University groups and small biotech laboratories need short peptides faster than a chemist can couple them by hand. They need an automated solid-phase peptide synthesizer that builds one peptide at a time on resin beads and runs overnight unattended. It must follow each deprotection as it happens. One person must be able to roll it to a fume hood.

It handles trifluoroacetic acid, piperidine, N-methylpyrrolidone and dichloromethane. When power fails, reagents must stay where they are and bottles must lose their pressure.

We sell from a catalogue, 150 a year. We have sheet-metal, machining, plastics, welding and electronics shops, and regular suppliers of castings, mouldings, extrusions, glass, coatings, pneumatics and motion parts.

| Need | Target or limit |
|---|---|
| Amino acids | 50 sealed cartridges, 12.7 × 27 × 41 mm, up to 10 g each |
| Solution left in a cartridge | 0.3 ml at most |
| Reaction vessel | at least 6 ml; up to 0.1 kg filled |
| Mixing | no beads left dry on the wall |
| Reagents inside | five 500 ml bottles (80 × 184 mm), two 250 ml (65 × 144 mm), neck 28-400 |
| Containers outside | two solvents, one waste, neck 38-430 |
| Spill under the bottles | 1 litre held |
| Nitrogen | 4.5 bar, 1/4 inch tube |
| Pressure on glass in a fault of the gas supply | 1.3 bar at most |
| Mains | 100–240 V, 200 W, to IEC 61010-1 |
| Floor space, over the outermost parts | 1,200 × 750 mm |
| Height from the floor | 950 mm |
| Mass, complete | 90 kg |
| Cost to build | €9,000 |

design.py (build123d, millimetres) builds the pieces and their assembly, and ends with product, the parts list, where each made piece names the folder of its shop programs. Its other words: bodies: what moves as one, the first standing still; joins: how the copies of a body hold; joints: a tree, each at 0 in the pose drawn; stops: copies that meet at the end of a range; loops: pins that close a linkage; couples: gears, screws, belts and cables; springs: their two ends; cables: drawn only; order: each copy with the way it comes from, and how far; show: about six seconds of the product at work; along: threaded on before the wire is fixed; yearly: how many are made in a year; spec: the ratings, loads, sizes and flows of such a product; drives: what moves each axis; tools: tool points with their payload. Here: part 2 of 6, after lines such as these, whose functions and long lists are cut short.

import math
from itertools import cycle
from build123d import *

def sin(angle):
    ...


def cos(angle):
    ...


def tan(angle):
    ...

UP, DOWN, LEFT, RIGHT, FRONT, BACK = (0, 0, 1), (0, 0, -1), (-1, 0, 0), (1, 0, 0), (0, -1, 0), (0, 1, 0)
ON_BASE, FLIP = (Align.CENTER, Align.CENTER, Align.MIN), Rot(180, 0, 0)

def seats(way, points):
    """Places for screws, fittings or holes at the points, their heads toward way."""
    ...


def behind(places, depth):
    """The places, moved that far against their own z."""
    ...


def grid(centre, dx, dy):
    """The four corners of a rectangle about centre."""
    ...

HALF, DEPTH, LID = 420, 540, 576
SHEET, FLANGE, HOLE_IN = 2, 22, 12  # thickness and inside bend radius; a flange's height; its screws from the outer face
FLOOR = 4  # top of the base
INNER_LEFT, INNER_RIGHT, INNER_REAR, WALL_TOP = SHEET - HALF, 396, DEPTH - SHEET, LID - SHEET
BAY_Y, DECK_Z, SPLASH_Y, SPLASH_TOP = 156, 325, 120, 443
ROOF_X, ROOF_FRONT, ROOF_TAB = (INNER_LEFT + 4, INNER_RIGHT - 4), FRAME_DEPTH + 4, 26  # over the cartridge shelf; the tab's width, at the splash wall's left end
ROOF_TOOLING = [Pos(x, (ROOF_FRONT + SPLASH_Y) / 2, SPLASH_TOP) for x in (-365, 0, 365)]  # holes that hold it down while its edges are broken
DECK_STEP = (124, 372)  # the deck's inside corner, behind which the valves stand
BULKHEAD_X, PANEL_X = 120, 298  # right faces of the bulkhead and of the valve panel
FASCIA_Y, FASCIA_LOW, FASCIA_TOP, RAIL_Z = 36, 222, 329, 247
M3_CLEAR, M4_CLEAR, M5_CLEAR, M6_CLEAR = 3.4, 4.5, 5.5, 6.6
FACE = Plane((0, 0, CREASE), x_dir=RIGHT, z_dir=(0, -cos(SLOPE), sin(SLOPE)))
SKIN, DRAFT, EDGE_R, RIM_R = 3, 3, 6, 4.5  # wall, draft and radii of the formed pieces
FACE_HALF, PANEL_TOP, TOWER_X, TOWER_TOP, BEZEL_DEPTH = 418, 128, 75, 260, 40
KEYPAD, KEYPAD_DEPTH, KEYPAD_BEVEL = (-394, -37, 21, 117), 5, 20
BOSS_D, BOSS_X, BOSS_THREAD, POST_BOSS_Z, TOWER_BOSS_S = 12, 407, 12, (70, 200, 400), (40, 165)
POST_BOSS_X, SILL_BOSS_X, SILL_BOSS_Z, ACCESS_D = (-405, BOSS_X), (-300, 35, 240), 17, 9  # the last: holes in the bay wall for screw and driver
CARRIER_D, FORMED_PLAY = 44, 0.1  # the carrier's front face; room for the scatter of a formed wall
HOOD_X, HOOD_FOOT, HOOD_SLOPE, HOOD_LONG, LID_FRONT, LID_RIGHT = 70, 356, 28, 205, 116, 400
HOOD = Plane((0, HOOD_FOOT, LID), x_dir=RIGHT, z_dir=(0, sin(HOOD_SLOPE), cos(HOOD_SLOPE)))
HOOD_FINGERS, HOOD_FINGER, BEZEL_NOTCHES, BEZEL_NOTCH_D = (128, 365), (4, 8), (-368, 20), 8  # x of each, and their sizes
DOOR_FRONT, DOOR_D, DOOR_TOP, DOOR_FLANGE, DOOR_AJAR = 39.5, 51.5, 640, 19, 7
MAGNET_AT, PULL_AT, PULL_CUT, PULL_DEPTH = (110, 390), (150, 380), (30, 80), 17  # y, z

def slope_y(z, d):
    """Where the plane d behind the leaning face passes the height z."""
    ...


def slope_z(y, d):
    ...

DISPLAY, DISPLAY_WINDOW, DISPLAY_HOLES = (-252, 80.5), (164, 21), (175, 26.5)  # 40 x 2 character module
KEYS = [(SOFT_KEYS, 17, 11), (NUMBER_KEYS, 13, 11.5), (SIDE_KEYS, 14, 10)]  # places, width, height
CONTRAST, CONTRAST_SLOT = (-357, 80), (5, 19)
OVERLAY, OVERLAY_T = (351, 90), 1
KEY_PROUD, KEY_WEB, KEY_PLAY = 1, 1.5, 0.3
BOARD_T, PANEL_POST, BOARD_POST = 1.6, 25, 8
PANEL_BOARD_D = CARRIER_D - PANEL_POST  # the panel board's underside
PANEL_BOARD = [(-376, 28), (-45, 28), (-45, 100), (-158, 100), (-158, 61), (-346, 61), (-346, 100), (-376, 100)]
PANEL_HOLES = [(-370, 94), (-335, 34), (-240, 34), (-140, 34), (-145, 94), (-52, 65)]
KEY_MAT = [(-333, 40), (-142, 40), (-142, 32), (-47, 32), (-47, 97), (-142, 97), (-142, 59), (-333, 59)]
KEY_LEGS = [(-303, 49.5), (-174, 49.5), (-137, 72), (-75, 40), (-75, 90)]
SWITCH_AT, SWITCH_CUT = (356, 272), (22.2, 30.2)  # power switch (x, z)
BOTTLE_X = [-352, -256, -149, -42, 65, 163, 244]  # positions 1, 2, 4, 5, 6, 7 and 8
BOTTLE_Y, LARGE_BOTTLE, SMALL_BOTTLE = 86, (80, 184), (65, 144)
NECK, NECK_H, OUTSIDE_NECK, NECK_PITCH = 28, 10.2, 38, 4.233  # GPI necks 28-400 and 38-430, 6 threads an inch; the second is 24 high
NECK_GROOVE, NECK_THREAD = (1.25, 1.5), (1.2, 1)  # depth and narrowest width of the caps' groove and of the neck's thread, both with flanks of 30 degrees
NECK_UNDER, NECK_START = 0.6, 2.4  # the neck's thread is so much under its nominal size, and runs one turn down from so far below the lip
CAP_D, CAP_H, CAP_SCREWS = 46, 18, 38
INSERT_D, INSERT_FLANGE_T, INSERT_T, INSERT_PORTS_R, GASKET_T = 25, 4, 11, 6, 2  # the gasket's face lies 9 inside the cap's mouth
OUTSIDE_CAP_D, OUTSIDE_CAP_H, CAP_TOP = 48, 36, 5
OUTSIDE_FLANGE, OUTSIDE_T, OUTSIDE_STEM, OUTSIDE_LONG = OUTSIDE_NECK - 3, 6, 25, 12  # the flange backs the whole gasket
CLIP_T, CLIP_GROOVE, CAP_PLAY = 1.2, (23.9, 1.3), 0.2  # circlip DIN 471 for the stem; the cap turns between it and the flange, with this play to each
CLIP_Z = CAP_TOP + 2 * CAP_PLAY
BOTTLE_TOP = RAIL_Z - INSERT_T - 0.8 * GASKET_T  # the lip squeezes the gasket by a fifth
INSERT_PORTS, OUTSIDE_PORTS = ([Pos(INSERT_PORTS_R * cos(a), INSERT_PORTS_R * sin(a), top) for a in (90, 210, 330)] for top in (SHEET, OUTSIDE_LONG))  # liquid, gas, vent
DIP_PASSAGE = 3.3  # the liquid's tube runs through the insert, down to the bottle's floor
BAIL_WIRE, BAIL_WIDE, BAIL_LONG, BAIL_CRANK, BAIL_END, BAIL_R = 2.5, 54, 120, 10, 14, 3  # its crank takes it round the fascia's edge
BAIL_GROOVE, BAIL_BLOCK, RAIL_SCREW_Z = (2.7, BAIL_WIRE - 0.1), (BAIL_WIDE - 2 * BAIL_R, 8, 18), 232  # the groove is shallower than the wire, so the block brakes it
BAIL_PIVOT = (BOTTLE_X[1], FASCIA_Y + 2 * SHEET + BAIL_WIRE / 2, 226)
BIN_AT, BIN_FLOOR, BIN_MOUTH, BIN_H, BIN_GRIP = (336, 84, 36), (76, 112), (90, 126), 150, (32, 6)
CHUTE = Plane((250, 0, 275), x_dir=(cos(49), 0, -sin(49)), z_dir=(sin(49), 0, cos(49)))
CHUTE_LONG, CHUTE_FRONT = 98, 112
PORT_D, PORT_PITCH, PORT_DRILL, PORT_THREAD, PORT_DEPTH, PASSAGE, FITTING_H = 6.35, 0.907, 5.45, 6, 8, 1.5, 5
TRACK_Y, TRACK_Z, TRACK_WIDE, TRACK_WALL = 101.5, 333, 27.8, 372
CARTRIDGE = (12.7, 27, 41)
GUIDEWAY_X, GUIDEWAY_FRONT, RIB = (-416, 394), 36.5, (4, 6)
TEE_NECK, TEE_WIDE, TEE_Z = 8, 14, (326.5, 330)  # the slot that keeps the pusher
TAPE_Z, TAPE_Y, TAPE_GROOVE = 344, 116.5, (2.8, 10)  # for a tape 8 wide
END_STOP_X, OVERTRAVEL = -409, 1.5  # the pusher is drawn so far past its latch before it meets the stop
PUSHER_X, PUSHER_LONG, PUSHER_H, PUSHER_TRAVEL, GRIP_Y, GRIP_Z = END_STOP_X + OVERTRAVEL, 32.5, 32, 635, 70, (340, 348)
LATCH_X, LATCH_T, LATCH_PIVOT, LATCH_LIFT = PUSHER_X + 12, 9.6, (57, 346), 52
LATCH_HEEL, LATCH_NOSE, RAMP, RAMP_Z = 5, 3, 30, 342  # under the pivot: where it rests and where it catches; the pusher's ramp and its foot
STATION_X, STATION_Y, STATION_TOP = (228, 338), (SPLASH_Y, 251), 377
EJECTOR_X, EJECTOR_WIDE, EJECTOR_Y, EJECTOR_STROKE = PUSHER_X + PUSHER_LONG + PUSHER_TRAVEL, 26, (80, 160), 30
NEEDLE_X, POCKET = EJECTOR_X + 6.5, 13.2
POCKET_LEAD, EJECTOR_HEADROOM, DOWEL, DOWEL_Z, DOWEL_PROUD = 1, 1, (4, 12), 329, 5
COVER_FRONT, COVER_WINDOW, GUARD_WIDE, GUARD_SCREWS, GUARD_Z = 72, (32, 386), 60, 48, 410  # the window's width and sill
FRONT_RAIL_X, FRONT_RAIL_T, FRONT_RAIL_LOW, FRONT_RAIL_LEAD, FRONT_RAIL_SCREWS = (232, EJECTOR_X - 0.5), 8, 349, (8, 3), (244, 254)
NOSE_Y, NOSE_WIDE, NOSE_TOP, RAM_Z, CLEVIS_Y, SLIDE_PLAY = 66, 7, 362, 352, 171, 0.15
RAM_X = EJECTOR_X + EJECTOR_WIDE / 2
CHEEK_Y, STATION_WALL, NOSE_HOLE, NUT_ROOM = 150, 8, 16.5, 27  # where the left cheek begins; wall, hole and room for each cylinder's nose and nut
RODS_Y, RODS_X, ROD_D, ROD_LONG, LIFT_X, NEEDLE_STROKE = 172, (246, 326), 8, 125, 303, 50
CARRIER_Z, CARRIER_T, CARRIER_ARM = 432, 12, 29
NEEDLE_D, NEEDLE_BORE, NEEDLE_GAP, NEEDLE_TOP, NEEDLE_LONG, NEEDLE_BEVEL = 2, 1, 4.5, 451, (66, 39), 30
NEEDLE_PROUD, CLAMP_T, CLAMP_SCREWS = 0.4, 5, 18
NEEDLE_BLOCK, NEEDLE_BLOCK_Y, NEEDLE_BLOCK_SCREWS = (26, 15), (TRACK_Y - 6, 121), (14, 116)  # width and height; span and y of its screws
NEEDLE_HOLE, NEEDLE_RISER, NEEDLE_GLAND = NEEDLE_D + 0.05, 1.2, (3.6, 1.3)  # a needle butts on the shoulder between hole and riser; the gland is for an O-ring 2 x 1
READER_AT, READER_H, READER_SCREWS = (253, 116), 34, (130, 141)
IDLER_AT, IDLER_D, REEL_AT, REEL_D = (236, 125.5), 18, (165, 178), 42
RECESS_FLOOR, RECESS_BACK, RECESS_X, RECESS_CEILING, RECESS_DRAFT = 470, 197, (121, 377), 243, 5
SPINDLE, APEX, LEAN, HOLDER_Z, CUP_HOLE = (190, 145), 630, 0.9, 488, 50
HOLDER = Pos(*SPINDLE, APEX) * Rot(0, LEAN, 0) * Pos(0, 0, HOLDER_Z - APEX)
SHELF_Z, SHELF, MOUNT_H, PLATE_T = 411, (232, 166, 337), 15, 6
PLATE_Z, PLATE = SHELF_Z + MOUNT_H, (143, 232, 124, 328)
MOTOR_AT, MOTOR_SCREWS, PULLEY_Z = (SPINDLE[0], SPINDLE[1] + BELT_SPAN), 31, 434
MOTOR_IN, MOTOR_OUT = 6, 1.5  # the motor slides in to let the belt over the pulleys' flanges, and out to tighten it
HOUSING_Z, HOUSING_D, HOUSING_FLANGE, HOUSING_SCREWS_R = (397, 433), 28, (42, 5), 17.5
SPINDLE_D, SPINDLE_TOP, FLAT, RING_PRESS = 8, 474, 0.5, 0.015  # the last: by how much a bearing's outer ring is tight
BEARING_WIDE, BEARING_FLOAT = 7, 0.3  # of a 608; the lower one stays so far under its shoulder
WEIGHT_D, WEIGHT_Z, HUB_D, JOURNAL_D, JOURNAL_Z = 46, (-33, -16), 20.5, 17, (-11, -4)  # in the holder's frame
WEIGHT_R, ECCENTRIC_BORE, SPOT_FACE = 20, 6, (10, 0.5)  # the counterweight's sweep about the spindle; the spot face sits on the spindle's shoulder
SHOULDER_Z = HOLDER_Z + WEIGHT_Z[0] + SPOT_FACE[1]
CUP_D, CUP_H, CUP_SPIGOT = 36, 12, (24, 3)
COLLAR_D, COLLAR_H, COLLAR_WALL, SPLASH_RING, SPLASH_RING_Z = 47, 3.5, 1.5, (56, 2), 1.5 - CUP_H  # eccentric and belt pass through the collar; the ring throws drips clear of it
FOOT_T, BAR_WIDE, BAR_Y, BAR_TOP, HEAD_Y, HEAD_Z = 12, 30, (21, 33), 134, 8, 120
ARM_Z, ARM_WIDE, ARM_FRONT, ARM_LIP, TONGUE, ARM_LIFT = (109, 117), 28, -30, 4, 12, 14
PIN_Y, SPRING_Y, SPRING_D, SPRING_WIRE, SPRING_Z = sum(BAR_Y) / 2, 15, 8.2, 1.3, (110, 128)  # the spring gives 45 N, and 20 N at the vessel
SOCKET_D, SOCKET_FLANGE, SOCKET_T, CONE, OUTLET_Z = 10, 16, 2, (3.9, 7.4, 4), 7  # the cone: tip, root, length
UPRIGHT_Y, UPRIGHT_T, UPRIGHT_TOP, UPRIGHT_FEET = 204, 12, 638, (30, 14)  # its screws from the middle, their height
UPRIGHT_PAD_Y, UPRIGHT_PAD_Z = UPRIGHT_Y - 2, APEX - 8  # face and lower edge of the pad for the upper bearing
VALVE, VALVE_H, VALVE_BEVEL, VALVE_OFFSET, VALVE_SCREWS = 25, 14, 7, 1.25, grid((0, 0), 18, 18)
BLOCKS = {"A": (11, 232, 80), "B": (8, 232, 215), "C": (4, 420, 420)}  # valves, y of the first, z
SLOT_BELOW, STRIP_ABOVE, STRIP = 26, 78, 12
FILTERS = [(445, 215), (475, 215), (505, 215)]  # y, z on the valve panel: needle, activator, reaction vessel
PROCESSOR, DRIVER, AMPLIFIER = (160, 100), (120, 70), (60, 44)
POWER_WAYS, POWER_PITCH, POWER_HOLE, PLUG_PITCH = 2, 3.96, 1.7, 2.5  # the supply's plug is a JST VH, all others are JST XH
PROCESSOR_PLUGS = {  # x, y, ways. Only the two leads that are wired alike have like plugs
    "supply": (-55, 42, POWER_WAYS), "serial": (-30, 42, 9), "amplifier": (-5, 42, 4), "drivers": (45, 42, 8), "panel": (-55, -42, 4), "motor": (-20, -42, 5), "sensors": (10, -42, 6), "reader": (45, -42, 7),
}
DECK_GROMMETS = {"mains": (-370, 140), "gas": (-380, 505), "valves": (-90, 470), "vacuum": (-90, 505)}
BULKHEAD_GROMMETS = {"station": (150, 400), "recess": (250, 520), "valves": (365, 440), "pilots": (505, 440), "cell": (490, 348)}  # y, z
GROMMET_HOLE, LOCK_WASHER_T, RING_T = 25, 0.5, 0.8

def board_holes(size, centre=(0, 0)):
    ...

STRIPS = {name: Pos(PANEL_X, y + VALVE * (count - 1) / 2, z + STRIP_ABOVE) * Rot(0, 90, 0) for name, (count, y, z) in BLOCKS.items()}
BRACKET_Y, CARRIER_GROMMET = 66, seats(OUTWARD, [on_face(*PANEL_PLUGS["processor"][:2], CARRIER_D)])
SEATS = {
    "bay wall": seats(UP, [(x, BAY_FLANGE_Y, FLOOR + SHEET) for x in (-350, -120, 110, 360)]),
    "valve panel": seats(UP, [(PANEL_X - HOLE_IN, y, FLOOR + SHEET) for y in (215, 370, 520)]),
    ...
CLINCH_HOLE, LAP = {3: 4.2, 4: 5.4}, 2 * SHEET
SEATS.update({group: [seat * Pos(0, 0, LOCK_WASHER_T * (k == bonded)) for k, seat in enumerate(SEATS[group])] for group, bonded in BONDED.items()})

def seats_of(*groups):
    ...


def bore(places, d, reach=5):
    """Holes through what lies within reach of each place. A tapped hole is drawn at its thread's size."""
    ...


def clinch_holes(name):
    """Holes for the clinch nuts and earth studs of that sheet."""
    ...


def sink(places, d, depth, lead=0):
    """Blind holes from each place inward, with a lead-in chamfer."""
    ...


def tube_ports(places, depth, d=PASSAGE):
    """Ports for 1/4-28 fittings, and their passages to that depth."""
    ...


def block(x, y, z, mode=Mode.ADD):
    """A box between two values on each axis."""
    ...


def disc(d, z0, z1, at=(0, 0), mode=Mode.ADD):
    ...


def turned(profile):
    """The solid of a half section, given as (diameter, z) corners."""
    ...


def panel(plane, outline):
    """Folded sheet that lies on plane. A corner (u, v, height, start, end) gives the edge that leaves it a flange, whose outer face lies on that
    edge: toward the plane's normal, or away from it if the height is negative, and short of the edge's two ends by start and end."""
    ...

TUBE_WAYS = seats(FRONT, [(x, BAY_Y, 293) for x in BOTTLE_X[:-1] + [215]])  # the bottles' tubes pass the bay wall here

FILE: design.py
ACCESS = seats(FRONT, [(seat.position.X, BAY_Y, seat.position.Z) for seat in SEATS["frame"] if seat.position.X < INNER_RIGHT and seat.position.Z < DECK_Z])


def make_bay_wall():
    top = DECK_Z - SHEET
    with BuildPart() as wall:
        add(panel(Plane.XZ.offset(-BAY_Y - SHEET), [(INNER_LEFT, FLOOR, -FLANGE, 8, 8), (INNER_RIGHT, FLOOR, -FLANGE, 26, 4), (INNER_RIGHT, top, -FLANGE, 290, 4), (INNER_LEFT, top, -FLANGE, 4, 26)]))
        bore(TUBE_WAYS, GROMMET_HOLE)
        bore(ACCESS, ACCESS_D, 3)
        bore(seats_of("bay wall", "rail", "bin shelf"), M4_CLEAR)
        clinch_holes("Bay wall")
    return wall.part


def make_deck():
    (x, y), side_start = DECK_STEP, BAY_Y + FLANGE + 4 - SPLASH_Y
    with BuildPart() as deck:
        add(panel(Plane.XY.offset(DECK_Z - SHEET), [(INNER_LEFT, SPLASH_Y, SPLASH_TOP - DECK_Z + SHEET, 22, 4), (INNER_RIGHT, SPLASH_Y, -FLANGE, side_start, 0), (INNER_RIGHT, y), (x, y), (x, INNER_REAR, -FLANGE, 0, 24),
                                                    (INNER_LEFT, INNER_REAR, -FLANGE, 4, side_start)]))
        block((STATION_X[0] - 2, STATION_X[1] + 2), (SPLASH_Y, IDLER_AT[1] + 3.5), (0, LID), Mode.SUBTRACT)
        block((EJECTOR_X - 4, EJECTOR_X + 22), (SPLASH_Y, BAY_Y - 2), (0, LID), Mode.SUBTRACT)  # spent cartridges drop through
        with BuildSketch(Plane.XY.offset(DECK_Z)):  # for the needles' cylinder and its upper port
            with Locations((LIFT_X + 11, RODS_Y + 7)):
                RectangleRounded(50, 46, 5)
        extrude(amount=-SHEET, mode=Mode.SUBTRACT)
        bore([Pos(RODS_X[0], RODS_Y, DECK_Z)], 18)
        bore([Pos(*REEL_AT, DECK_Z)], M6_CLEAR)
        bore([Pos(*at, DECK_Z) for at in DECK_GROMMETS.values()], GROMMET_HOLE)
        bore(seats_of("deck", "guideway", "station", "supply"), M4_CLEAR)
        bore(SEATS["boards"], CLINCH_HOLE[3])
        clinch_holes("Deck")
    return deck.part


def make_shelf_roof():  # shuts the cartridge shelf off from the mains and the electronics, all round the station's cover
    (left, right), low = ROOF_X, TRACK_WALL + 1
    notch, front = (STATION_X[0] + 1, STATION_X[1]), COVER_FRONT - SHEET - 2
    with BuildPart() as roof:
        add(panel(Plane.XY.offset(SPLASH_TOP - SHEET), [(left, ROOF_FRONT), (right, ROOF_FRONT), (right, SPLASH_Y, -FLANGE, 0, 0), (notch[1], SPLASH_Y), (notch[1], front), (notch[0], front),
                                                        (notch[0], SPLASH_Y, low - SPLASH_TOP, 0, 0), (left, SPLASH_Y)]))
        block((left + ROOF_TAB, notch[0]), (SPLASH_Y - SHEET, SPLASH_Y), (low, SPLASH_TOP - FLANGE), Mode.SUBTRACT)
        bore(SEATS["roof"] + ROOF_TOOLING, M4_CLEAR)
    return roof.part


def make_bulkhead():  # between the electronics and the wet side
    front, step, top = SPLASH_Y + 6, (RECESS_BACK + 18, SPLASH_TOP - 3), WALL_TOP - 5
    with BuildPart() as bulkhead:
        add(panel(Plane.YZ.offset(BULKHEAD_X - SHEET), [(front, DECK_Z, -FLANGE, 0, 4), (INNER_REAR, DECK_Z, -FLANGE, 4, 0), (INNER_REAR, top), (step[0], top), step, (front, step[1])]))
        bore(seats_of("bulkhead", "shelf"), M4_CLEAR)
        clinch_holes("Bulkhead")
        bore(seats(RIGHT, [(BULKHEAD_X, y, z) for y, z in BULKHEAD_GROMMETS.values()]), GROMMET_HOLE)
    return bulkhead.part


def make_valve_panel():
    front, step, top = 202, (DECK_STEP[1] + 8, DECK_Z - 12), 530
    with BuildPart() as sheet:
        add(panel(Plane.YZ.offset(PANEL_X - SHEET), [(front, FLOOR, -FLANGE, 0, 6), (INNER_REAR, FLOOR, -FLANGE, 26, 0), (INNER_REAR, top), (step[0], top), step, (front, step[1])]))
        with BuildSketch(Plane.YZ.offset(PANEL_X - SHEET)):  # the tubes pass under each block
            for count, y, z in BLOCKS.values():
                with Locations((y + VALVE * (count - 1) / 2, z - SLOT_BELOW)):
                    SlotOverall(VALVE * count, 14)
        extrude(amount=SHEET, mode=Mode.SUBTRACT)
        bore(seats_of("valve panel", "cell"), M4_CLEAR)
        clinch_holes("Valve panel")
        bore(SEATS["blocks"], M5_CLEAR)
        bore(SEATS["strips"], M3_CLEAR)
        bore(STRIPS.values(), 10)
        bore(seats(RIGHT, [(PANEL_X, y, z) for y, z in FILTERS]), 12.2)
    return sheet.part


def make_carrier():  # carries the bezel, the liner and the panel's boards
    right, low, panel_top, top = FACE_HALF - 3, 4, PANEL_TOP + 18, TOWER_TOP - 6
    x0, x1, sill = RECESS_X[0] - 5, RECESS_X[1] + 5, 24
    with BuildPart() as carrier:
        add(panel(FACE.offset(-CARRIER_D - SHEET), [(INNER_LEFT, low), (right, low), (right, top), (x1, top), (x1, sill), (x0, sill), (x0, top), (TOWER_X + 4, top), (TOWER_X + 4, panel_top), (INNER_LEFT, panel_top, -FLANGE, 6, 10)]))
        bore(seats_of("bezel", "bezel right"), M4_CLEAR)
        clinch_holes("Carrier")
        bore(CARRIER_GROMMET, GROMMET_HOLE)
    return carrier.part


def make_fascia():
    with BuildPart() as fascia:
        add(panel(Plane.XZ.offset(-FASCIA_Y - SHEET), [(INNER_LEFT, FASCIA_LOW), (INNER_RIGHT, FASCIA_LOW, -FLANGE, 0, 4), (INNER_RIGHT, FASCIA_TOP, -FLANGE), (INNER_LEFT, FASCIA_TOP, -FLANGE, 4, 0)]))
        with Locations((SWITCH_AT[0], FASCIA_Y, SWITCH_AT[1])):
            Box(SWITCH_CUT[0], 3 * SHEET, SWITCH_CUT[1], mode=Mode.SUBTRACT)
        bore(seats_of("fascia", "bail"), M3_CLEAR)
        clinch_holes("Fascia")
    return fascia.part


def make_bottle_rail():  # its right end and tall flange shut the mains switch off from the bin
    left, right, front, notch = INNER_LEFT + 8, INNER_RIGHT - 8, FASCIA_Y + SHEET, (BOTTLE_X[-1] - 20, CHUTE_FRONT - 3)
    with BuildPart() as rail:
        add(panel(Plane.XY.offset(RAIL_Z), [(left, front, FASCIA_LOW - RAIL_Z, 0, 0), (right, front), (right, notch[1], DECK_Z - 6 - RAIL_Z, 0, 4), notch, (notch[0], BAY_Y, FLANGE, 0, 0), (left, BAY_Y)]))
        with Locations(*[(BAIL_PIVOT[0] + side * BAIL_WIDE / 2, front, FASCIA_LOW) for side in (-1, 1)]):  # the bail swings out through these
            Box(10, 3 * SHEET, 16, mode=Mode.SUBTRACT)
        bore([Pos(x, BOTTLE_Y, RAIL_Z) for x in BOTTLE_X], INSERT_D + 0.4)  # an insert comes down through these with its fittings on
        clinch_holes("Bottle rail")
        bore(SEATS["bail"], M3_CLEAR)
    return rail.part


def make_bin_shelf():
    left, right, front, legs = BIN_AT[0] - 48, BIN_AT[0] + 48, FASCIA_Y + 3, FLOOR - BIN_AT[2]
    with BuildPart() as shelf:
        add(panel(Plane.XY.offset(BIN_AT[2] - SHEET), [(left, front), (right, front, legs, 0, 4), (right, BAY_Y, -FLANGE), (left, BAY_Y, legs, 4, 0)]))
        clinch_holes("Bin shelf")
    return shelf.part


def make_chute():
    with BuildPart() as chute:
        add(panel(CHUTE, [(0, CHUTE_FRONT, FLANGE, 0, 0), (CHUTE_LONG, CHUTE_FRONT), (CHUTE_LONG, BAY_Y, 45, 0, 0), (0, BAY_Y)]))
        bore(SEATS["chute"], M4_CLEAR)
    return chute.part


LID_NOTCH = HOOD_FOOT + SHEET / tan(HOOD_SLOPE)  # the lid's edge behind the hood


def make_lid():
    with BuildPart() as lid:
        add(panel(Plane.XY.offset(WALL_TOP), [(-HALF, LID_FRONT, -12, 6, 0), (HOOD_X, LID_FRONT), (HOOD_X, LID_NOTCH), (LID_RIGHT, LID_NOTCH, -FLANGE, 6, 8), (LID_RIGHT, DEPTH + SHEET, -FLANGE, 10, 0), (-HALF, DEPTH + SHEET)]))
        bore(seats_of("lid rear", "lid side"), M4_CLEAR)
        clinch_holes("Lid")
    return lid.part


def make_hood():
    tail, skirt = 6, 12  # how far its top and its side reach under the lid
    wide, long = HOOD_FINGER
    fingers = [(x + side * wide / 2, -HOOD_LONG - reach) for x in HOOD_FINGERS for side, reach in ((-1, 0), (-1, long), (1, long), (1, 0))]  # they bridge the gap to the bezel
    with BuildPart() as hood:
        add(panel(HOOD.offset(-SHEET), [(HOOD_X, -HOOD_LONG), *fingers, (LID_RIGHT, -HOOD_LONG), (LID_RIGHT, tail), (HOOD_X, tail, -130, 0, 0)]))
        split(bisect_by=Plane.XY.offset(WALL_TOP - skirt), keep=Keep.TOP)
    return hood.part


DOOR_NOTCH = (22, 10)  # they pass the heads of the screws on the right wall


def make_door():
    lip = -DOOR_FLANGE
    with BuildPart() as door:
        add(panel(Plane.YZ.offset(HALF - SHEET), [(DOOR_FRONT, SHEET, lip), (DEPTH, SHEET, -FLANGE + 0.5), (DEPTH, LID, lip, 4, 5), (HOOD_FOOT, LID, lip, 5, 5), (HOOD_FOOT - (DOOR_TOP - LID) / tan(HOOD_SLOPE), DOOR_TOP, lip, 3, 4),
                                                   (slope_y(DOOR_TOP, DOOR_D), DOOR_TOP, lip, 4, 3), (DOOR_FRONT, slope_z(DOOR_FRONT, DOOR_D), lip, 3, 4)]))
        with BuildSketch(FACE.offset(-DOOR_D)):
            with Locations((HALF - DOOR_FLANGE, TOWER_BOSS_S[1])):
                SlotOverall(*DOOR_NOTCH)
        extrude(amount=-SHEET, mode=Mode.SUBTRACT)
        with BuildSketch(Plane.XZ.offset(-DOOR_FRONT)):
            with Locations(*[(HALF - DOOR_FLANGE, z) for z in POST_BOSS_Z]):
                SlotOverall(*DOOR_NOTCH)
        extrude(amount=-SHEET, mode=Mode.SUBTRACT)
        with BuildSketch(Plane.YZ.offset(HALF)):
            with Locations(PULL_AT):
                RectangleRounded(*PULL_CUT, 3)
        extrude(amount=-SHEET, mode=Mode.SUBTRACT)
        clinch_holes("Door")
    return door.part


DOOR_PAD_T, DOOR_PAD = 10, [(slope_y(z, d), z) for z, d in ((425, 58), (425, 125), (605, 125), (605, 58))]


def make_door_pad():  # damps the vortexer's noise
    with BuildPart() as pad:
        with BuildSketch():
            Polygon(*DOOR_PAD, align=None)
        extrude(amount=DOOR_PAD_T)
    return pad.part


# ---- Keypad
def make_overlay():
    with BuildPart() as overlay:
        with BuildSketch():
            with Locations((sum(KEYPAD[:2]) / 2, sum(KEYPAD[2:]) / 2)):
                RectangleRounded(*OVERLAY, 4)
            with Locations(DISPLAY):
                Rectangle(*DISPLAY_WINDOW, mode=Mode.SUBTRACT)
            with Locations(CONTRAST):
                Rectangle(*CONTRAST_SLOT, mode=Mode.SUBTRACT)
            for row, wide, high in KEYS:
                with Locations(*row):
                    RectangleRounded(wide + 2 * KEY_PLAY, high + 2 * KEY_PLAY, 2, mode=Mode.SUBTRACT)
        extrude(amount=OVERLAY_T)
    return overlay.part


def make_display_window():
    with BuildPart() as window:
        Box(DISPLAY_WINDOW[0] - 0.4, DISPLAY_WINDOW[1] - 0.4, OVERLAY_T, align=ON_BASE)
    return window.part


KEY_MAT_D = KEYPAD_DEPTH + SKIN  # its web lies against the bezel
KEY_ROOM, KEY_SWITCH_H = PANEL_BOARD_D - BOARD_T - KEY_MAT_D - KEY_WEB, 5.5  # the switches are 5 high: half a millimetre of free travel


def make_key_mat():
    with BuildPart() as mat:
        with BuildSketch():
            Polygon(*KEY_MAT, align=None)
        extrude(amount=-KEY_WEB)
        with BuildSketch():
            for row, wide, high in KEYS:
                with Locations(*row):
                    RectangleRounded(wide, high, 2)
        extrude(amount=SKIN + OVERLAY_T + KEY_PROUD, taper=1)
        with BuildSketch(Plane.XY.offset(-KEY_WEB)):  # legs that stand on the board
            with Locations(*KEY_LEGS):
                Circle(2.5)
        extrude(amount=-KEY_ROOM)
        with BuildSketch(Plane.XY.offset(-KEY_WEB)):  # a stud under each key presses its switch
            with Locations(*[at for row, _, _ in KEYS for at in row]):
                Circle(2)
        extrude(amount=KEY_SWITCH_H - KEY_ROOM)
    return mat.part


def bare_board(outline, holes):
    with BuildPart() as board:
        with BuildSketch():
            Polygon(*outline, align=None)
            with Locations(*holes):
                Circle(1.6, mode=Mode.SUBTRACT)
        extrude(amount=BOARD_T)
    return board.part


def board_outline(size):
    return [(i * size[0] / 2, j * size[1] / 2) for i, j in ((-1, -1), (1, -1), (1, 1), (-1, 1))]


def make_panel_board():
    return bare_board(PANEL_BOARD, PANEL_HOLES)


def make_processor_board():
    with BuildPart() as board:
        add(bare_board(board_outline(PROCESSOR), board_holes(PROCESSOR)))
        bore([Pos(*PROCESSOR_PLUGS["supply"][:2]) * Pos(side * POWER_PITCH / 2, 0) for side in (-1, 1)], POWER_HOLE)
    return board.part


def make_driver_board():
    return bare_board(board_outline(DRIVER), board_holes(DRIVER))


def make_amplifier_board():
    return bare_board(board_outline(AMPLIFIER), board_holes(AMPLIFIER))


# ---- Bottle caps and bail
INSERT_SPIGOT, GASKET_HOLE = 17.4, 17  # the gasket is stretched over the spigot
CAP_HOLES = [Pos(side * CAP_SCREWS / 2, 0) for side in (-1, 1)]


def spigot(face):
    """An insert's end, up to the face that backs its gasket."""
    end = face - GASKET_T
    return [(0, end), (INSERT_SPIGOT - 0.6, end), (INSERT_SPIGOT, end + 0.3), (INSERT_SPIGOT, face)]


CAP_BORE, OUTSIDE_BORE = NECK - 2 * NECK_GROOVE[0], OUTSIDE_NECK - 2 * NECK_GROOVE[0]
CAP_RELIEF = (OUTSIDE_NECK + 0.4, -CAP_TOP - 7.5)  # where the outside cap's thread runs out: diameter and level
BACKLASH = NECK_GROOVE[1] + NECK_UNDER * tan(30) - NECK_THREAD[1]
GROOVE_Z = BOTTLE_TOP - RAIL_Z + INSERT_FLANGE_T - NECK_START + BACKLASH / 2 - 0.02  # the gasket presses the neck's thread onto the groove's lower flank
CAP_LEAD = 1.5  # a countersink at each end, past the groove's root, so that the thread runs out with no feather edge
BOTTLE_CAP = [(CAP_BORE, -CAP_LEAD), (CAP_BORE + 2 * CAP_LEAD, 0), (CAP_D, 0), (CAP_D, 1 - CAP_H), (CAP_D - 2, -CAP_H), (CAP_BORE + 2 * CAP_LEAD, -CAP_H), (CAP_BORE, CAP_LEAD - CAP_H)]
CAP_INSERT = [*spigot(-INSERT_T), (INSERT_D, -INSERT_T), (INSERT_D, -INSERT_FLANGE_T), (CAP_D, -INSERT_FLANGE_T), (CAP_D, 0), (INSERT_D, 0), (INSERT_D, SHEET - 0.5), (INSERT_D - 1, SHEET), (0, SHEET)]
OUTSIDE_CAP = [(OUTSIDE_STEM + 0.5, 0), (OUTSIDE_CAP_D - 2, 0), (OUTSIDE_CAP_D, -1), (OUTSIDE_CAP_D, 1 - OUTSIDE_CAP_H), (OUTSIDE_CAP_D - 2, -OUTSIDE_CAP_H),
               (OUTSIDE_BORE, -OUTSIDE_CAP_H), (OUTSIDE_BORE, CAP_RELIEF[1]), CAP_RELIEF, (CAP_RELIEF[0], -CAP_TOP), (OUTSIDE_STEM + 0.5, -CAP_TOP)]
CLIP_LEVELS = CLIP_Z, CLIP_Z + CLIP_GROOVE[1]
OUTSIDE_INSERT = [*spigot(-OUTSIDE_T), (OUTSIDE_FLANGE, -OUTSIDE_T), (OUTSIDE_FLANGE, 0), (OUTSIDE_STEM, 0), (OUTSIDE_STEM, CLIP_Z), *[(CLIP_GROOVE[0], z) for z in CLIP_LEVELS], (OUTSIDE_STEM, CLIP_LEVELS[1]),
                  (OUTSIDE_STEM, OUTSIDE_LONG - 0.8), (OUTSIDE_STEM - 1.6, OUTSIDE_LONG), (0, OUTSIDE_LONG)]


def neck_turn(d, form):
    """One turn of a bottle thread of that major diameter, rising from z = 0; its foot reaches on into the wall."""
    deep, narrow = form[0] + 0.3, form[1]
    wide = narrow + 2 * deep * tan(30)
    with BuildPart() as turn:
        with BuildLine() as path:
            Helix(NECK_PITCH, NECK_PITCH, d / 2)
        with BuildSketch(Plane.XZ):
            Polygon((d / 2 - deep, -wide / 2), (d / 2, -narrow / 2), (d / 2, narrow / 2), (d / 2 - deep, wide / 2), align=None)
        sweep(path=path.wire(), is_frenet=True)
    return turn.part


def make_bottle_cap():  # for a neck 28-400; two screws from below key it and its insert to the rail, and let both down for service
    turn = neck_turn(NECK, NECK_GROOVE)
    with BuildPart() as cap:
        add(turned(BOTTLE_CAP))
        for k in range(-3, 3):
            add(turn.moved(Pos(0, 0, GROOVE_Z + k * NECK_PITCH)), mode=Mode.SUBTRACT)
        bore(CAP_HOLES, M3_CLEAR, CAP_H)
    return cap.part


def make_outside_cap():  # for a neck 38-430
    turn = neck_turn(OUTSIDE_NECK, NECK_GROOVE)
    with BuildPart() as cap:
        add(turned(OUTSIDE_CAP))
        for k in range(1, 8):
            add(turn.moved(Pos(0, 0, -CAP_TOP - (k + 1) * NECK_PITCH)), mode=Mode.SUBTRACT)
    return cap.part


def make_cap_insert():
    with BuildPart() as insert:
        add(turned(CAP_INSERT))
        tube_ports(INSERT_PORTS[:1], SHEET + INSERT_T + GASKET_T, DIP_PASSAGE)
        tube_ports(INSERT_PORTS[1:], SHEET + INSERT_T + GASKET_T)
        bore(CAP_HOLES, M3_CLEAR)
    return insert.part


def make_outside_insert():
    with BuildPart() as insert:
        add(turned(OUTSIDE_INSERT))
        tube_ports(OUTSIDE_PORTS[:1], OUTSIDE_LONG + OUTSIDE_T + GASKET_T, DIP_PASSAGE)
        tube_ports(OUTSIDE_PORTS[1:], OUTSIDE_LONG + OUTSIDE_T + GASKET_T)
    return insert.part


def ring(outer, inner, thick):
    with BuildPart() as body:
        with BuildSketch():
            Circle(outer / 2)
            Circle(inner / 2, mode=Mode.SUBTRACT)
        extrude(amount=thick)
    return body.part


def make_bottle_gasket():
    return ring(INSERT_D, GASKET_HOLE, GASKET_T)


def make_outside_gasket():
    return ring(OUTSIDE_FLANGE, GASKET_HOLE, GASKET_T)


BAIL_HALF = [(BAIL_WIDE / 2 - BAIL_END, 0, 0), (BAIL_WIDE / 2, 0, 0), (BAIL_WIDE / 2, BAIL_CRANK, 0), (BAIL_WIDE / 2, BAIL_CRANK, -BAIL_LONG), (BAIL_WIDE / 2, 0, -BAIL_LONG)]
BAIL_PATH = [(-x, y, z) for x, y, z in BAIL_HALF] + BAIL_HALF[::-1]


def make_bail():
    with BuildPart() as bail:
        with BuildLine() as path:
            FilletPolyline(*BAIL_PATH, radius=BAIL_R)
        with BuildSketch(Plane(BAIL_PATH[0], z_dir=LEFT)):
            Circle(BAIL_WIRE / 2)
        sweep(path=path.wire())
    return bail.part


def make_bail_block():  # about the bail's pivot
    wide, thick, high = BAIL_BLOCK
    front = -BAIL_WIRE / 2
    with BuildPart() as body:
        block((-wide / 2, wide / 2), (front, front + thick), (-4, high - 4))
        block((-wide / 2, wide / 2), (front, front + BAIL_GROOVE[1]), (-BAIL_GROOVE[0] / 2, BAIL_GROOVE[0] / 2), Mode.SUBTRACT)
        bore(seats(FRONT, [(0, 0, RAIL_SCREW_Z - BAIL_PIVOT[2])]), 3, thick)
    return body.part

# ---- Cartridge feed, drawn where it stands in the cabinet
TRACK_FRONT, TRACK_REAR = TRACK_Y - TRACK_WIDE / 2, TRACK_Y + TRACK_WIDE / 2
GUIDEWAY = [  # the extruded section (y, z): shelf with its lip and bead, front rib, T-slot, back wall with the tape's groove
    (GUIDEWAY_FRONT, FASCIA_TOP), (TRACK_FRONT, FASCIA_TOP), (TRACK_FRONT, DECK_Z - SHEET), (SPLASH_Y, DECK_Z - SHEET), (SPLASH_Y, TRACK_WALL), (TRACK_REAR, TRACK_WALL),
    *[(TRACK_REAR + deep * TAPE_GROOVE[0], TAPE_Z + side * TAPE_GROOVE[1] / 2) for deep, side in ((0, 1), (1, 1), (1, -1), (0, -1))], (TRACK_REAR, TRACK_Z),
    *[(TRACK_Y + side * half / 2, z) for side in (1, -1) for half, z in ((TEE_NECK, TRACK_Z), (TEE_NECK, TEE_Z[1]), (TEE_WIDE, TEE_Z[1]), (TEE_WIDE, TEE_Z[0]))[::side]],
    (TRACK_FRONT, TRACK_Z), (TRACK_FRONT, TRACK_Z + RIB[1]), (TRACK_FRONT - RIB[0], TRACK_Z + RIB[1]), (TRACK_FRONT - RIB[0], TRACK_Z),
    (GUIDEWAY_FRONT + 6, TRACK_Z), (GUIDEWAY_FRONT + 4, TRACK_Z + 2), (GUIDEWAY_FRONT, TRACK_Z + 2),
]


def guideway_cuts():
    """Windows in the back wall (x, z), for reader and ejector and for the tape's idler."""
    with BuildSketch() as cuts:
        with Locations((RAM_X - 6.5, TRACK_Z + 30)):
            RectangleRounded(47, 60, 3)
        with Locations((IDLER_AT[0] + 10, TRACK_Z + 33)):
            RectangleRounded(40, 60, 3)
    return cuts.sketch


DROP_NOTCH = ((EJECTOR_X - 1, EJECTOR_X + POCKET + 2), TRACK_Y + EJECTOR_STROKE - CARTRIDGE[1] / 2 - 1.5)

DOWELS = seats(FRONT, [(x, SPLASH_Y, DOWEL_Z) for x in RODS_X])  # they line the track up with the station block, whose face lies against it


def make_guideway():
    with BuildPart() as guideway:
        with BuildSketch(Plane.YZ.offset(GUIDEWAY_X[0])):
            Polygon(*GUIDEWAY, align=None)
        extrude(amount=GUIDEWAY_X[1] - GUIDEWAY_X[0], dir=RIGHT)
        extrude(Plane.XZ.offset(-SPLASH_Y) * guideway_cuts(), amount=SPLASH_Y - TRACK_REAR, dir=FRONT, mode=Mode.SUBTRACT)
        block(DROP_NOTCH[0], (DROP_NOTCH[1], SPLASH_Y), (0, TRACK_Z + 1), Mode.SUBTRACT)
        bore(SEATS["guideway"], 4, 8)
        bore(SEATS["bracket"], 4, 8)
        bore(SEATS["end block"], 3, 28)
        sink([dowel * FLIP for dowel in DOWELS], DOWEL[0] + 0.1, DOWEL_PROUD + 1)
    return guideway.part


def make_guideway_bracket():
    with BuildPart() as bracket:
        add(panel(Plane.XY.offset(TRACK_Z), [(INNER_RIGHT - FLANGE, BRACKET_Y - 13), (INNER_RIGHT, BRACKET_Y - 13, FLANGE, 0, 0), (INNER_RIGHT, BRACKET_Y + 13), (INNER_RIGHT - FLANGE, BRACKET_Y + 13)]))
        bore(SEATS["bracket"], M4_CLEAR)
        clinch_holes("Guideway bracket")
    return bracket.part


FOOT_PLAY, PUSHER_Y, NOTCH_Z, NOTCH_WIDE = 0.25, (TRACK_FRONT + 0.4, TRACK_REAR - 0.4), LATCH_PIVOT[1] - LATCH_NOSE - 0.5, LATCH_T + OVERTRAVEL + 1
TAPE_PIN = seats(BACK, [(PUSHER_X + 2.5, PUSHER_Y[1], TAPE_Z)])[0]


def make_pusher():
    play, (front, rear) = FOOT_PLAY, PUSHER_Y
    foot = [(TRACK_Y + side * (half / 2 - play), z) for side in (-1, 1) for half, z in ((TEE_NECK, TRACK_Z), (TEE_NECK, TEE_Z[1] - play), (TEE_WIDE, TEE_Z[1] - play), (TEE_WIDE, TEE_Z[0] + play))[::-side]]
    with BuildPart() as pusher:
        with BuildSketch(Plane.YZ.offset(PUSHER_X)):
            Polygon((front, TRACK_Z), *foot, (rear, TRACK_Z), (rear, TRACK_Z + PUSHER_H), (front, TRACK_Z + PUSHER_H), (front, GRIP_Z[1]), (GRIP_Y, GRIP_Z[1]), (GRIP_Y, GRIP_Z[0]), (front, GRIP_Z[0]), align=None)
        extrude(amount=PUSHER_LONG, dir=RIGHT)
        with BuildSketch(Plane.XY.offset(NOTCH_Z)):  # the latch drops in here
            with Locations((LATCH_X + NOTCH_WIDE / 2, GRIP_Y)):
                RectangleRounded(NOTCH_WIDE, 2 * (front - GRIP_Y - 1.5), 3.2)
        extrude(amount=GRIP_Z[1] - NOTCH_Z, mode=Mode.SUBTRACT)
        with BuildSketch(Plane.XZ.offset(-GRIP_Y)):  # the ramp lifts the latch as the pusher is drawn back
            Polygon((PUSHER_X, RAMP_Z), (PUSHER_X + (GRIP_Z[1] - RAMP_Z) / tan(RAMP), GRIP_Z[1]), (PUSHER_X, GRIP_Z[1]), align=None)
        extrude(amount=front - GRIP_Y, dir=BACK, mode=Mode.SUBTRACT)
        sink([TAPE_PIN], 2, 10)  # for the pin that holds the tape's end
    return pusher.part


def make_end_block():
    """Stops the pusher and carries the latch, which rests level on its ledge."""
    left, front, top = GUIDEWAY_X[0], GUIDEWAY_FRONT + 10, SEATS["end block"][0].position.Z
    with BuildPart() as body:
        with BuildSketch(Plane.XY.offset(TRACK_Z)):
            Polygon((left, front), (LATCH_X - 0.2, front), (LATCH_X - 0.2, GRIP_Y - 1), (END_STOP_X, GRIP_Y - 1), (END_STOP_X, TRACK_FRONT - RIB[0] - 1), (left, TRACK_FRONT - RIB[0] - 1), align=None)
        extrude(amount=top - TRACK_Z)
        block((LATCH_X - 0.2, LATCH_X + LATCH_T), (LATCH_PIVOT[0] + 3, GRIP_Y - 1), (TRACK_Z, LATCH_PIVOT[1] - LATCH_HEEL))
        bore(SEATS["end block"], M3_CLEAR, top - TRACK_Z)
        sink(seats(RIGHT, [(LATCH_X - 0.2, *LATCH_PIVOT)]), 4, 10)
    return body.part


def make_latch():
    """A rocker about its pivot, drawn flat: the heavy end lies in the pusher's notch, the thumb presses the other."""
    with BuildPart() as latch:
        with BuildSketch():
            Polygon((-17, 1), (-5, -LATCH_HEEL), (6, -LATCH_HEEL), (10, -LATCH_NOSE), (25, -LATCH_NOSE), (25, 7), (-17, 7), align=None)
            Circle(2.55, mode=Mode.SUBTRACT)
        extrude(amount=LATCH_T)
    return latch.part


def make_station_block():  # guides the ejector and the needles' rods, and carries both cylinders
    left, right, nut_y = EJECTOR_X - SLIDE_PLAY, EJECTOR_X + EJECTOR_WIDE + SLIDE_PLAY, STATION_Y[1] - STATION_WALL - NUT_ROOM / 2
    with BuildPart() as station:
        block(STATION_X, STATION_Y, (DECK_Z, STATION_TOP))
        with BuildSketch(Plane.XY.offset(TRACK_Z)):  # the ejector's channel, and the floor for reader and idler
            Polygon((STATION_X[0], STATION_Y[0]), (right, STATION_Y[0]), (right, nut_y), (left, nut_y), (left, CHEEK_Y), (STATION_X[0], CHEEK_Y), align=None)
            with Locations((RAM_X, nut_y)):
                RectangleRounded(NUT_ROOM + 17, NUT_ROOM, 8.5)
        extrude(amount=STATION_TOP - TRACK_Z, mode=Mode.SUBTRACT)
        with BuildSketch(Plane.XY.offset(DECK_Z)):  # the drop hole
            with Locations((NEEDLE_X + 1.5, STATION_Y[0])):
                RectangleRounded(17, 2 * (CHEEK_Y - STATION_Y[0]) - 1, 4.5)
        extrude(amount=TRACK_Z - DECK_Z, mode=Mode.SUBTRACT)
        for z, way in ((STATION_TOP, UP), (DECK_Z, DOWN)):
            sink(seats(way, [(x, RODS_Y, z) for x in RODS_X]), 10, STATION_TOP - DECK_Z, 0.5)
        disc(NUT_ROOM, DECK_Z + STATION_WALL, STATION_TOP, (LIFT_X, RODS_Y), Mode.SUBTRACT)
        sink(seats(DOWN, [(LIFT_X, RODS_Y, DECK_Z)]) + seats(BACK, [(RAM_X, STATION_Y[1], RAM_Z)]), NOSE_HOLE, STATION_WALL + 1)
        sink(seats_of("station", "cover"), 4, 12)
        sink(DOWELS, DOWEL[0] - 0.02, DOWEL[1] - DOWEL_PROUD + 1)
        bore([Pos(*IDLER_AT, TRACK_Z)], 4, 9)
        bore([Pos(READER_AT[0], y, TRACK_Z) for y in READER_SCREWS], 3, 9)
    return station.part


OVER_RIB = TRACK_Z + RIB[1] + 1


def make_ejector():
    top, raised, tongue = STATION_TOP - EJECTOR_HEADROOM, OVER_RIB, 5.8
    with BuildPart() as ejector:
        with BuildSketch(Plane.YZ.offset(EJECTOR_X)):
            Polygon((NOSE_Y, raised), (TRACK_FRONT + 1, raised), (TRACK_FRONT + 1, TRACK_Z), (EJECTOR_Y[1], TRACK_Z), (EJECTOR_Y[1], RAM_Z - tongue / 2), (CLEVIS_Y + 7, RAM_Z - tongue / 2), (CLEVIS_Y + 7, RAM_Z + tongue / 2),
                    (EJECTOR_Y[1], RAM_Z + tongue / 2), (EJECTOR_Y[1], top), (EJECTOR_Y[0], top), (EJECTOR_Y[0], NOSE_TOP), (NOSE_Y, NOSE_TOP), align=None)
            fillet([v for v in vertices() if (v.X, v.Y) in ((EJECTOR_Y[0], NOSE_TOP), (EJECTOR_Y[1], RAM_Z - tongue / 2), (EJECTOR_Y[1], RAM_Z + tongue / 2))], 3.5)
        extrude(amount=EJECTOR_WIDE, dir=RIGHT)
        block((EJECTOR_X, EJECTOR_X + POCKET), (TRACK_FRONT, TRACK_REAR), (TRACK_Z, top), Mode.SUBTRACT)
        chamfer([e for e in ejector.edges().filter_by(Axis.Z).group_by(Axis.X)[0] if TRACK_FRONT - 0.1 < e.center().Y < TRACK_REAR + 0.1], POCKET_LEAD)
        block((EJECTOR_X + NOSE_WIDE, EJECTOR_X + EJECTOR_WIDE), (NOSE_Y, EJECTOR_Y[0]), (TRACK_Z, top), Mode.SUBTRACT)  # the nose blocks the row
        bore([Pos(RAM_X, CLEVIS_Y, RAM_Z)], 6.1)
    return ejector.part


def make_station_cover():  # holds the ejector down, strips the cartridge off the needles and guards them
    left, right, front, rear = STATION_X[0] + 3, STATION_X[1] - 2, COVER_FRONT, RODS_Y - 9
    high, open_end = SPLASH_TOP - STATION_TOP, rear - SPLASH_Y - 4
    with BuildPart() as cover:
        add(panel(Plane.XY.offset(STATION_TOP), [(left, front, high), (right, front, high, 4, open_end), (right, rear), (left, rear, high, open_end, 4)]))
        bore([Pos(NEEDLE_X, TRACK_Y, STATION_TOP)], 8)
        block((NEEDLE_X - COVER_WINDOW[0] / 2, NEEDLE_X + COVER_WINDOW[0] / 2), (front, front + SHEET), (COVER_WINDOW[1], SPLASH_TOP), Mode.SUBTRACT)  # the needles are changed through here
        bore(SEATS["cover"], M4_CLEAR)
        bore(SEATS["front rail"], M3_CLEAR)
        clinch_holes("Station cover")
    return cover.part


GUARD_LOW = COVER_WINDOW[1] - 3


def make_needle_guard():  # shuts the cover's window
    with BuildPart() as guard:
        with BuildSketch():
            with Locations((0, (GUARD_LOW + SPLASH_TOP) / 2 - GUARD_Z)):
                RectangleRounded(GUARD_WIDE, SPLASH_TOP - GUARD_LOW, 3)
            with GridLocations(GUARD_SCREWS, 0, 2, 1):
                Circle(M3_CLEAR / 2, mode=Mode.SUBTRACT)
        extrude(amount=SHEET)
    return guard.part


def make_front_rail():  # holds the next two cartridges upright while the ejector rubs past them; the pusher's grip passes under it
    (left, right), front, (long, deep) = FRONT_RAIL_X, TRACK_FRONT - FRONT_RAIL_T, FRONT_RAIL_LEAD
    with BuildPart() as rail:
        with BuildSketch(Plane.XY.offset(FRONT_RAIL_LOW)):
            Polygon((left, front), (right, front), (right, TRACK_FRONT), (left + long, TRACK_FRONT), (left, TRACK_FRONT - deep), align=None)
        extrude(amount=STATION_TOP - FRONT_RAIL_LOW)
        sink(SEATS["front rail"], 3, SHEET + 11)
    return rail.part


NEEDLES_X = [NEEDLE_X - NEEDLE_GAP / 2, NEEDLE_X + NEEDLE_GAP / 2]


def make_needle_carrier():
    front, left, right = TRACK_Y - NEEDLE_D / 2 + NEEDLE_PROUD, NEEDLE_X - CARRIER_ARM / 2, NEEDLE_X + CARRIER_ARM / 2
    with BuildPart() as carrier:
        with BuildSketch(Plane.XY.offset(CARRIER_Z)):
            Polygon((left, front), (right, front), (right, RODS_Y - 12), (RODS_X[1] + 10, RODS_Y - 12), (RODS_X[1] + 10, RODS_Y + 12), (RODS_X[0] - 10, RODS_Y + 12), (RODS_X[0] - 10, RODS_Y - 12), (left, RODS_Y - 12), align=None)
            fillet([v for v in vertices() if v.Y > front], 6.5)
        extrude(amount=CARRIER_T)
        sink(seats(DOWN, [(x, RODS_Y, CARRIER_Z) for x in RODS_X]), ROD_D - 0.04, CARRIER_T, 0.5)
        bore(SEATS["lift"], M6_CLEAR, CARRIER_T)
        for x in NEEDLES_X:
            block((x - NEEDLE_D / 2, x + NEEDLE_D / 2), (front, TRACK_Y + NEEDLE_D / 2), (CARRIER_Z, CARRIER_Z + CARRIER_T), Mode.SUBTRACT)
        sink(SEATS["clamp"], 3, CLAMP_T + NEEDLE_PROUD + 9)
        sink(SEATS["needle block"], 3, NEEDLE_BLOCK[1] + CARRIER_T)
    return carrier.part


NEEDLE_PORTS = [seats((side, 0, 0), [(NEEDLE_X + side * NEEDLE_BLOCK[0] / 2, TRACK_Y, NEEDLE_TOP + 2)])[0] for side in (-1, 1)]
NEEDLE_SEATS = seats(DOWN, [(x, TRACK_Y, CARRIER_Z + CARRIER_T) for x in NEEDLES_X])


def make_needle_block():  # each needle has an O-ring in it, which the carrier and the clamp shut in, and each tube a ferrule
    (wide, high), low = NEEDLE_BLOCK, CARRIER_Z + CARRIER_T
    with BuildPart() as body:
        block((NEEDLE_X - wide / 2, NEEDLE_X + wide / 2), NEEDLE_BLOCK_Y, (low, low + high))
        sink(NEEDLE_SEATS, NEEDLE_HOLE, NEEDLE_TOP - low)
        sink(NEEDLE_SEATS, NEEDLE_RISER, NEEDLE_PORTS[0].position.Z + PASSAGE / 2 - low)
        bore(NEEDLE_SEATS, *NEEDLE_GLAND)
        tube_ports(NEEDLE_PORTS, (wide - NEEDLE_GAP) / 2)
        sink(SEATS["needle block"], M3_CLEAR, high)
    return body.part


def make_needle_clamp():
    with BuildPart() as clamp:
        with BuildSketch():
            RectangleRounded(CARRIER_ARM, CARRIER_T, 2)
            with GridLocations(CLAMP_SCREWS, 0, 2, 1):
                Circle(M3_CLEAR / 2, mode=Mode.SUBTRACT)
        extrude(amount=CLAMP_T)
    return clamp.part


def needle(long):
    """Hangs from z = 0; its point is cut on a slant, so that it takes no core from the septum."""
    with BuildPart() as tube:
        add(ring(NEEDLE_D, NEEDLE_BORE, long + 2).moved(Pos(0, 0, -long - 2)))
        split(bisect_by=Plane((0, 0, 2 - long), z_dir=(-cos(NEEDLE_BEVEL), 0, sin(NEEDLE_BEVEL))), keep=Keep.TOP)
    return tube.part


def make_long_needle():
    return needle(NEEDLE_LONG[0])


def make_short_needle():
    return needle(NEEDLE_LONG[1])


IDLER_H = 15.7
IDLER = [(5.1, 0), (10, 0), (10, 4), (IDLER_D, 4), (IDLER_D, IDLER_H - 0.4), (IDLER_D - 0.8, IDLER_H), (5.1, IDLER_H)]


def make_tape_idler():
    return turned(IDLER)


# ---- Vortexer drive
def make_vortexer_shelf():
    right, front, rear = SHELF
    with BuildPart() as shelf:
        add(panel(Plane.XY.offset(SHELF_Z - SHEET), [(BULKHEAD_X, front, -FLANGE, 4, 0), (right, front), (right, rear, -FLANGE, 0, 4), (BULKHEAD_X, rear, -62)]))
        bore([Pos(*MOTOR_AT, SHELF_Z)], 66)
        bore(SEATS["mounts below"], M4_CLEAR)
        clinch_holes("Vortexer shelf")
    return shelf.part


def make_vortexer_plate():
    travel, slots_at = MOTOR_IN + MOTOR_OUT, (MOTOR_AT[0], MOTOR_AT[1] + (MOTOR_OUT - MOTOR_IN) / 2)
    with BuildPart() as plate:
        with BuildSketch(Plane.XY.offset(PLATE_Z)):
            with Locations((sum(PLATE[:2]) / 2, sum(PLATE[2:]) / 2)):
                RectangleRounded(PLATE[1] - PLATE[0], PLATE[3] - PLATE[2], 8)
            with Locations(slots_at):
                SlotCenterToCenter(travel, 22.4, rotation=90, mode=Mode.SUBTRACT)
            with Locations(*grid(slots_at, MOTOR_SCREWS, MOTOR_SCREWS)):
                SlotCenterToCenter(travel, M3_CLEAR, rotation=90, mode=Mode.SUBTRACT)
        extrude(amount=PLATE_T)
        sink(seats(DOWN, [(*SPINDLE, PLATE_Z)]), HOUSING_D, PLATE_T, 0.5)
        bore(SEATS["mounts above"], M4_CLEAR, PLATE_T)
        bore(SEATS["housing"], 3, 12)
        bore(SEATS["upright"], 4, 21)
    return plate.part


def housing_profile():
    (low, top), (flange, thick), spigot = HOUSING_Z, HOUSING_FLANGE, HOUSING_D - 0.04
    outside = [(HOUSING_D, low), (HOUSING_D, PLATE_Z - thick), (flange, PLATE_Z - thick), (flange, PLATE_Z), (spigot, PLATE_Z), (spigot, top - 0.5), (spigot - 1, top)]
    tight, free = 22 - RING_PRESS, 22.03  # for two 608 bearings: the upper locates the spindle; the lower slides to its place in retaining compound, as the turning load would make it creep
    upper, lower = top - BEARING_WIDE, low + BEARING_WIDE + BEARING_FLOAT
    inside = [(tight + 1, top), (tight, top - 0.5), (tight, upper), (19, upper), (19, lower), (free, lower), (free, low + 0.5), (free + 1, low)]
    return outside + inside


def make_spindle_housing():
    with BuildPart() as housing:
        add(turned(housing_profile()))
        bore([Pos(-SPINDLE[0], -SPINDLE[1]) * seat for seat in SEATS["housing"]], M3_CLEAR, 6)
    return housing.part


SPINDLE_SEAT, SPINDLE_END, SPINDLE_NOSE, SPINDLE_HEAD = SPINDLE_D + 0.005, SPINDLE_D - 0.03, ECCENTRIC_BORE - 0.02, 11
SPINDLE_PROFILE = [(0, HOUSING_Z[0] - 2), (SPINDLE_HEAD, HOUSING_Z[0] - 2), (SPINDLE_HEAD, HOUSING_Z[0]), (SPINDLE_SEAT, HOUSING_Z[0]), (SPINDLE_SEAT, HOUSING_Z[1]), (SPINDLE_END, HOUSING_Z[1] + 0.5),
                   (SPINDLE_END, SHOULDER_Z), (SPINDLE_NOSE, SHOULDER_Z), (SPINDLE_NOSE, SPINDLE_TOP - 1), (SPINDLE_NOSE - 0.6, SPINDLE_TOP), (0, SPINDLE_TOP)]
SPINDLE_FLATS = [(SPINDLE_D, PULLEY_Z + 0.5), (ECCENTRIC_BORE, SHOULDER_Z + 2)]  # for the set screws of pulley and eccentric: the diameter there, and where each begins
SPACER_ENDS = HOUSING_Z[0] + BEARING_WIDE, HOUSING_Z[1] - BEARING_WIDE
SPINDLE_SPACER = [(SPINDLE_D + 0.1, SPACER_ENDS[0]), (SPINDLE_HEAD, SPACER_ENDS[0]), (SPINDLE_HEAD, SPACER_ENDS[1]), (SPINDLE_D + 0.1, SPACER_ENDS[1])]


def make_spindle():
    with BuildPart() as spindle:
        add(turned(SPINDLE_PROFILE))
        for d, start in SPINDLE_FLATS:
            block((-d, FLAT - d / 2), (-d, d), (start, SPINDLE_TOP), Mode.SUBTRACT)
    return spindle.part


def make_spindle_spacer():  # between the inner rings, so that no pressing force passes through the balls
    return turned(SPINDLE_SPACER)


JOURNAL = JOURNAL_D - 0.015  # the load stands still on the inner ring, so it may slide: holder and bearing lift off for a new belt
ECCENTRIC = [(0, WEIGHT_Z[0]), (WEIGHT_D, WEIGHT_Z[0]), (WEIGHT_D, WEIGHT_Z[1]), (HUB_D, WEIGHT_Z[1]), (HUB_D, JOURNAL_Z[0]), (JOURNAL, JOURNAL_Z[0]), (JOURNAL, JOURNAL_Z[1] - 0.6), (JOURNAL - 1.2, JOURNAL_Z[1]), (0, JOURNAL_Z[1])]
ECCENTRIC_SCREW = seats(LEFT, [(SPINDLE[0] - ECCENTRIC_BORE / 2 + FLAT - 6, SPINDLE[1], HOLDER_Z + sum(WEIGHT_Z) / 2)])[0]
ECCENTRIC_SEAT = HOLDER.inverse() * Pos(*SPINDLE, SHOULDER_Z) * FLIP


def make_eccentric():
    """Turned about the holder's axis; the spindle's bore lies aslant and aside, toward the counterweight, which balances the holder."""
    with BuildPart() as eccentric:
        add(turned(ECCENTRIC))
        with BuildSketch(Plane.XY.offset(WEIGHT_Z[0])):
            Circle(WEIGHT_D)
            with Locations((ECCENTRIC_SEAT.position.X, 0)):
                Circle(WEIGHT_R, mode=Mode.SUBTRACT)
            Rectangle(WEIGHT_D, WEIGHT_D, align=(Align.MAX, Align.CENTER))
            Circle(HUB_D / 2 + 1, mode=Mode.SUBTRACT)
            fillet([v for v in vertices() if abs(v.X) < 1 and abs(v.Y) < WEIGHT_R - 1], 4.5)
        extrude(amount=WEIGHT_Z[1] - WEIGHT_Z[0], mode=Mode.SUBTRACT)
        sink(behind([ECCENTRIC_SEAT], -1), SPOT_FACE[0], 1)
        sink([ECCENTRIC_SEAT], ECCENTRIC_BORE, -WEIGHT_Z[0], 0.5)
        bore([HOLDER.inverse() * ECCENTRIC_SCREW], 4, 8)
    return eccentric.part


def make_upright():
    """Straddles the belt and holds the upper bearing."""
    reach, foot, arch = UPRIGHT_FEET[0] + 6, UPRIGHT_FEET[1], (19, 28)
    base, high = PLATE_Z + PLATE_T, UPRIGHT_TOP - PLATE_Z - PLATE_T
    half = [(arch[0], arch[1]), (arch[0], 0), (reach, 0), (reach, foot), (25, foot), (25, 40), (12, 90), (12, high)]
    with BuildPart() as upright:
        with BuildSketch(Plane((SPINDLE[0], UPRIGHT_PAD_Y, base), x_dir=RIGHT, z_dir=FRONT)):
            Polygon(*half, *[(-x, z) for x, z in half[::-1]], align=None)
            fillet([v for v in vertices() if v.Y in (arch[1], 40, 90, high)], 4.5)
        extrude(amount=UPRIGHT_Y + UPRIGHT_T - UPRIGHT_PAD_Y, dir=BACK)
        block((SPINDLE[0] - reach, SPINDLE[0] + reach), (UPRIGHT_PAD_Y, UPRIGHT_Y), (base, UPRIGHT_PAD_Z), Mode.SUBTRACT)  # keeps it clear of the liner
        bore(SEATS["upright"], M4_CLEAR, foot)
        bore(seats(FRONT, [(SPINDLE[0], UPRIGHT_Y, APEX)]), 6, UPRIGHT_T)
        bore(seats(FRONT, [(SPINDLE[0], UPRIGHT_Y, HOLDER_Z + OUTLET_Z)]), 10, UPRIGHT_T)
    return upright.part


# ---- Vessel holder: z from its foot's underside, on the vessel's axis
DRIVE_CUP = [(31, -CUP_H), (CUP_D - 1, -CUP_H), (CUP_D, 0.5 - CUP_H), (CUP_D, 0), (CUP_SPIGOT[0] + 0.08, 0), (CUP_SPIGOT[0] + 0.08, CUP_SPIGOT[1] - 0.5), (CUP_SPIGOT[0] - 1, CUP_SPIGOT[1]), (18, CUP_SPIGOT[1]),
             (18, -2.5), (26, -2.5), (26, JOURNAL_Z[1]), (30 - RING_PRESS, JOURNAL_Z[1]), (30 - RING_PRESS, 0.5 - CUP_H)]  # seat for a 6903 bearing


def make_drive_cup():
    return turned(DRIVE_CUP)


def make_splash_ring():  # stretched over the cup
    return ring(SPLASH_RING[0], CUP_D - 1, SPLASH_RING[1])


OUTLET, OUTLET_THREAD, OUTLET_SEAT = seats(BACK, [(0, BAR_Y[1], OUTLET_Z)]), 12, SOCKET_D / 2 - 1  # a long fitting presses its ferrule on the lower socket, and pins it


def make_holder_foot():
    with BuildPart() as foot:
        with BuildSketch():
            Circle(CUP_D / 2)
            Rectangle(CUP_D, BAR_Y[1], align=(Align.CENTER, Align.MIN))
        extrude(amount=FOOT_T)
        sink(seats(DOWN, [(0, 0, 0)]), CUP_SPIGOT[0], CUP_SPIGOT[1] + 0.2, 0.5)
        sink([Pos(0, 0, FOOT_T)], SOCKET_D, FOOT_T, 0.5)
        sink(OUTLET, PORT_D, OUTLET_THREAD)
        sink(OUTLET, PORT_DRILL, BAR_Y[1])
        bore(SEATS["foot"], M4_CLEAR, FOOT_T)
        sink([seat * Pos(0, 0, 4) for seat in SEATS["foot"]], 7.5, 4)
    return foot.part


ARM_PIN = (0, PIN_Y, sum(ARM_Z) / 2)
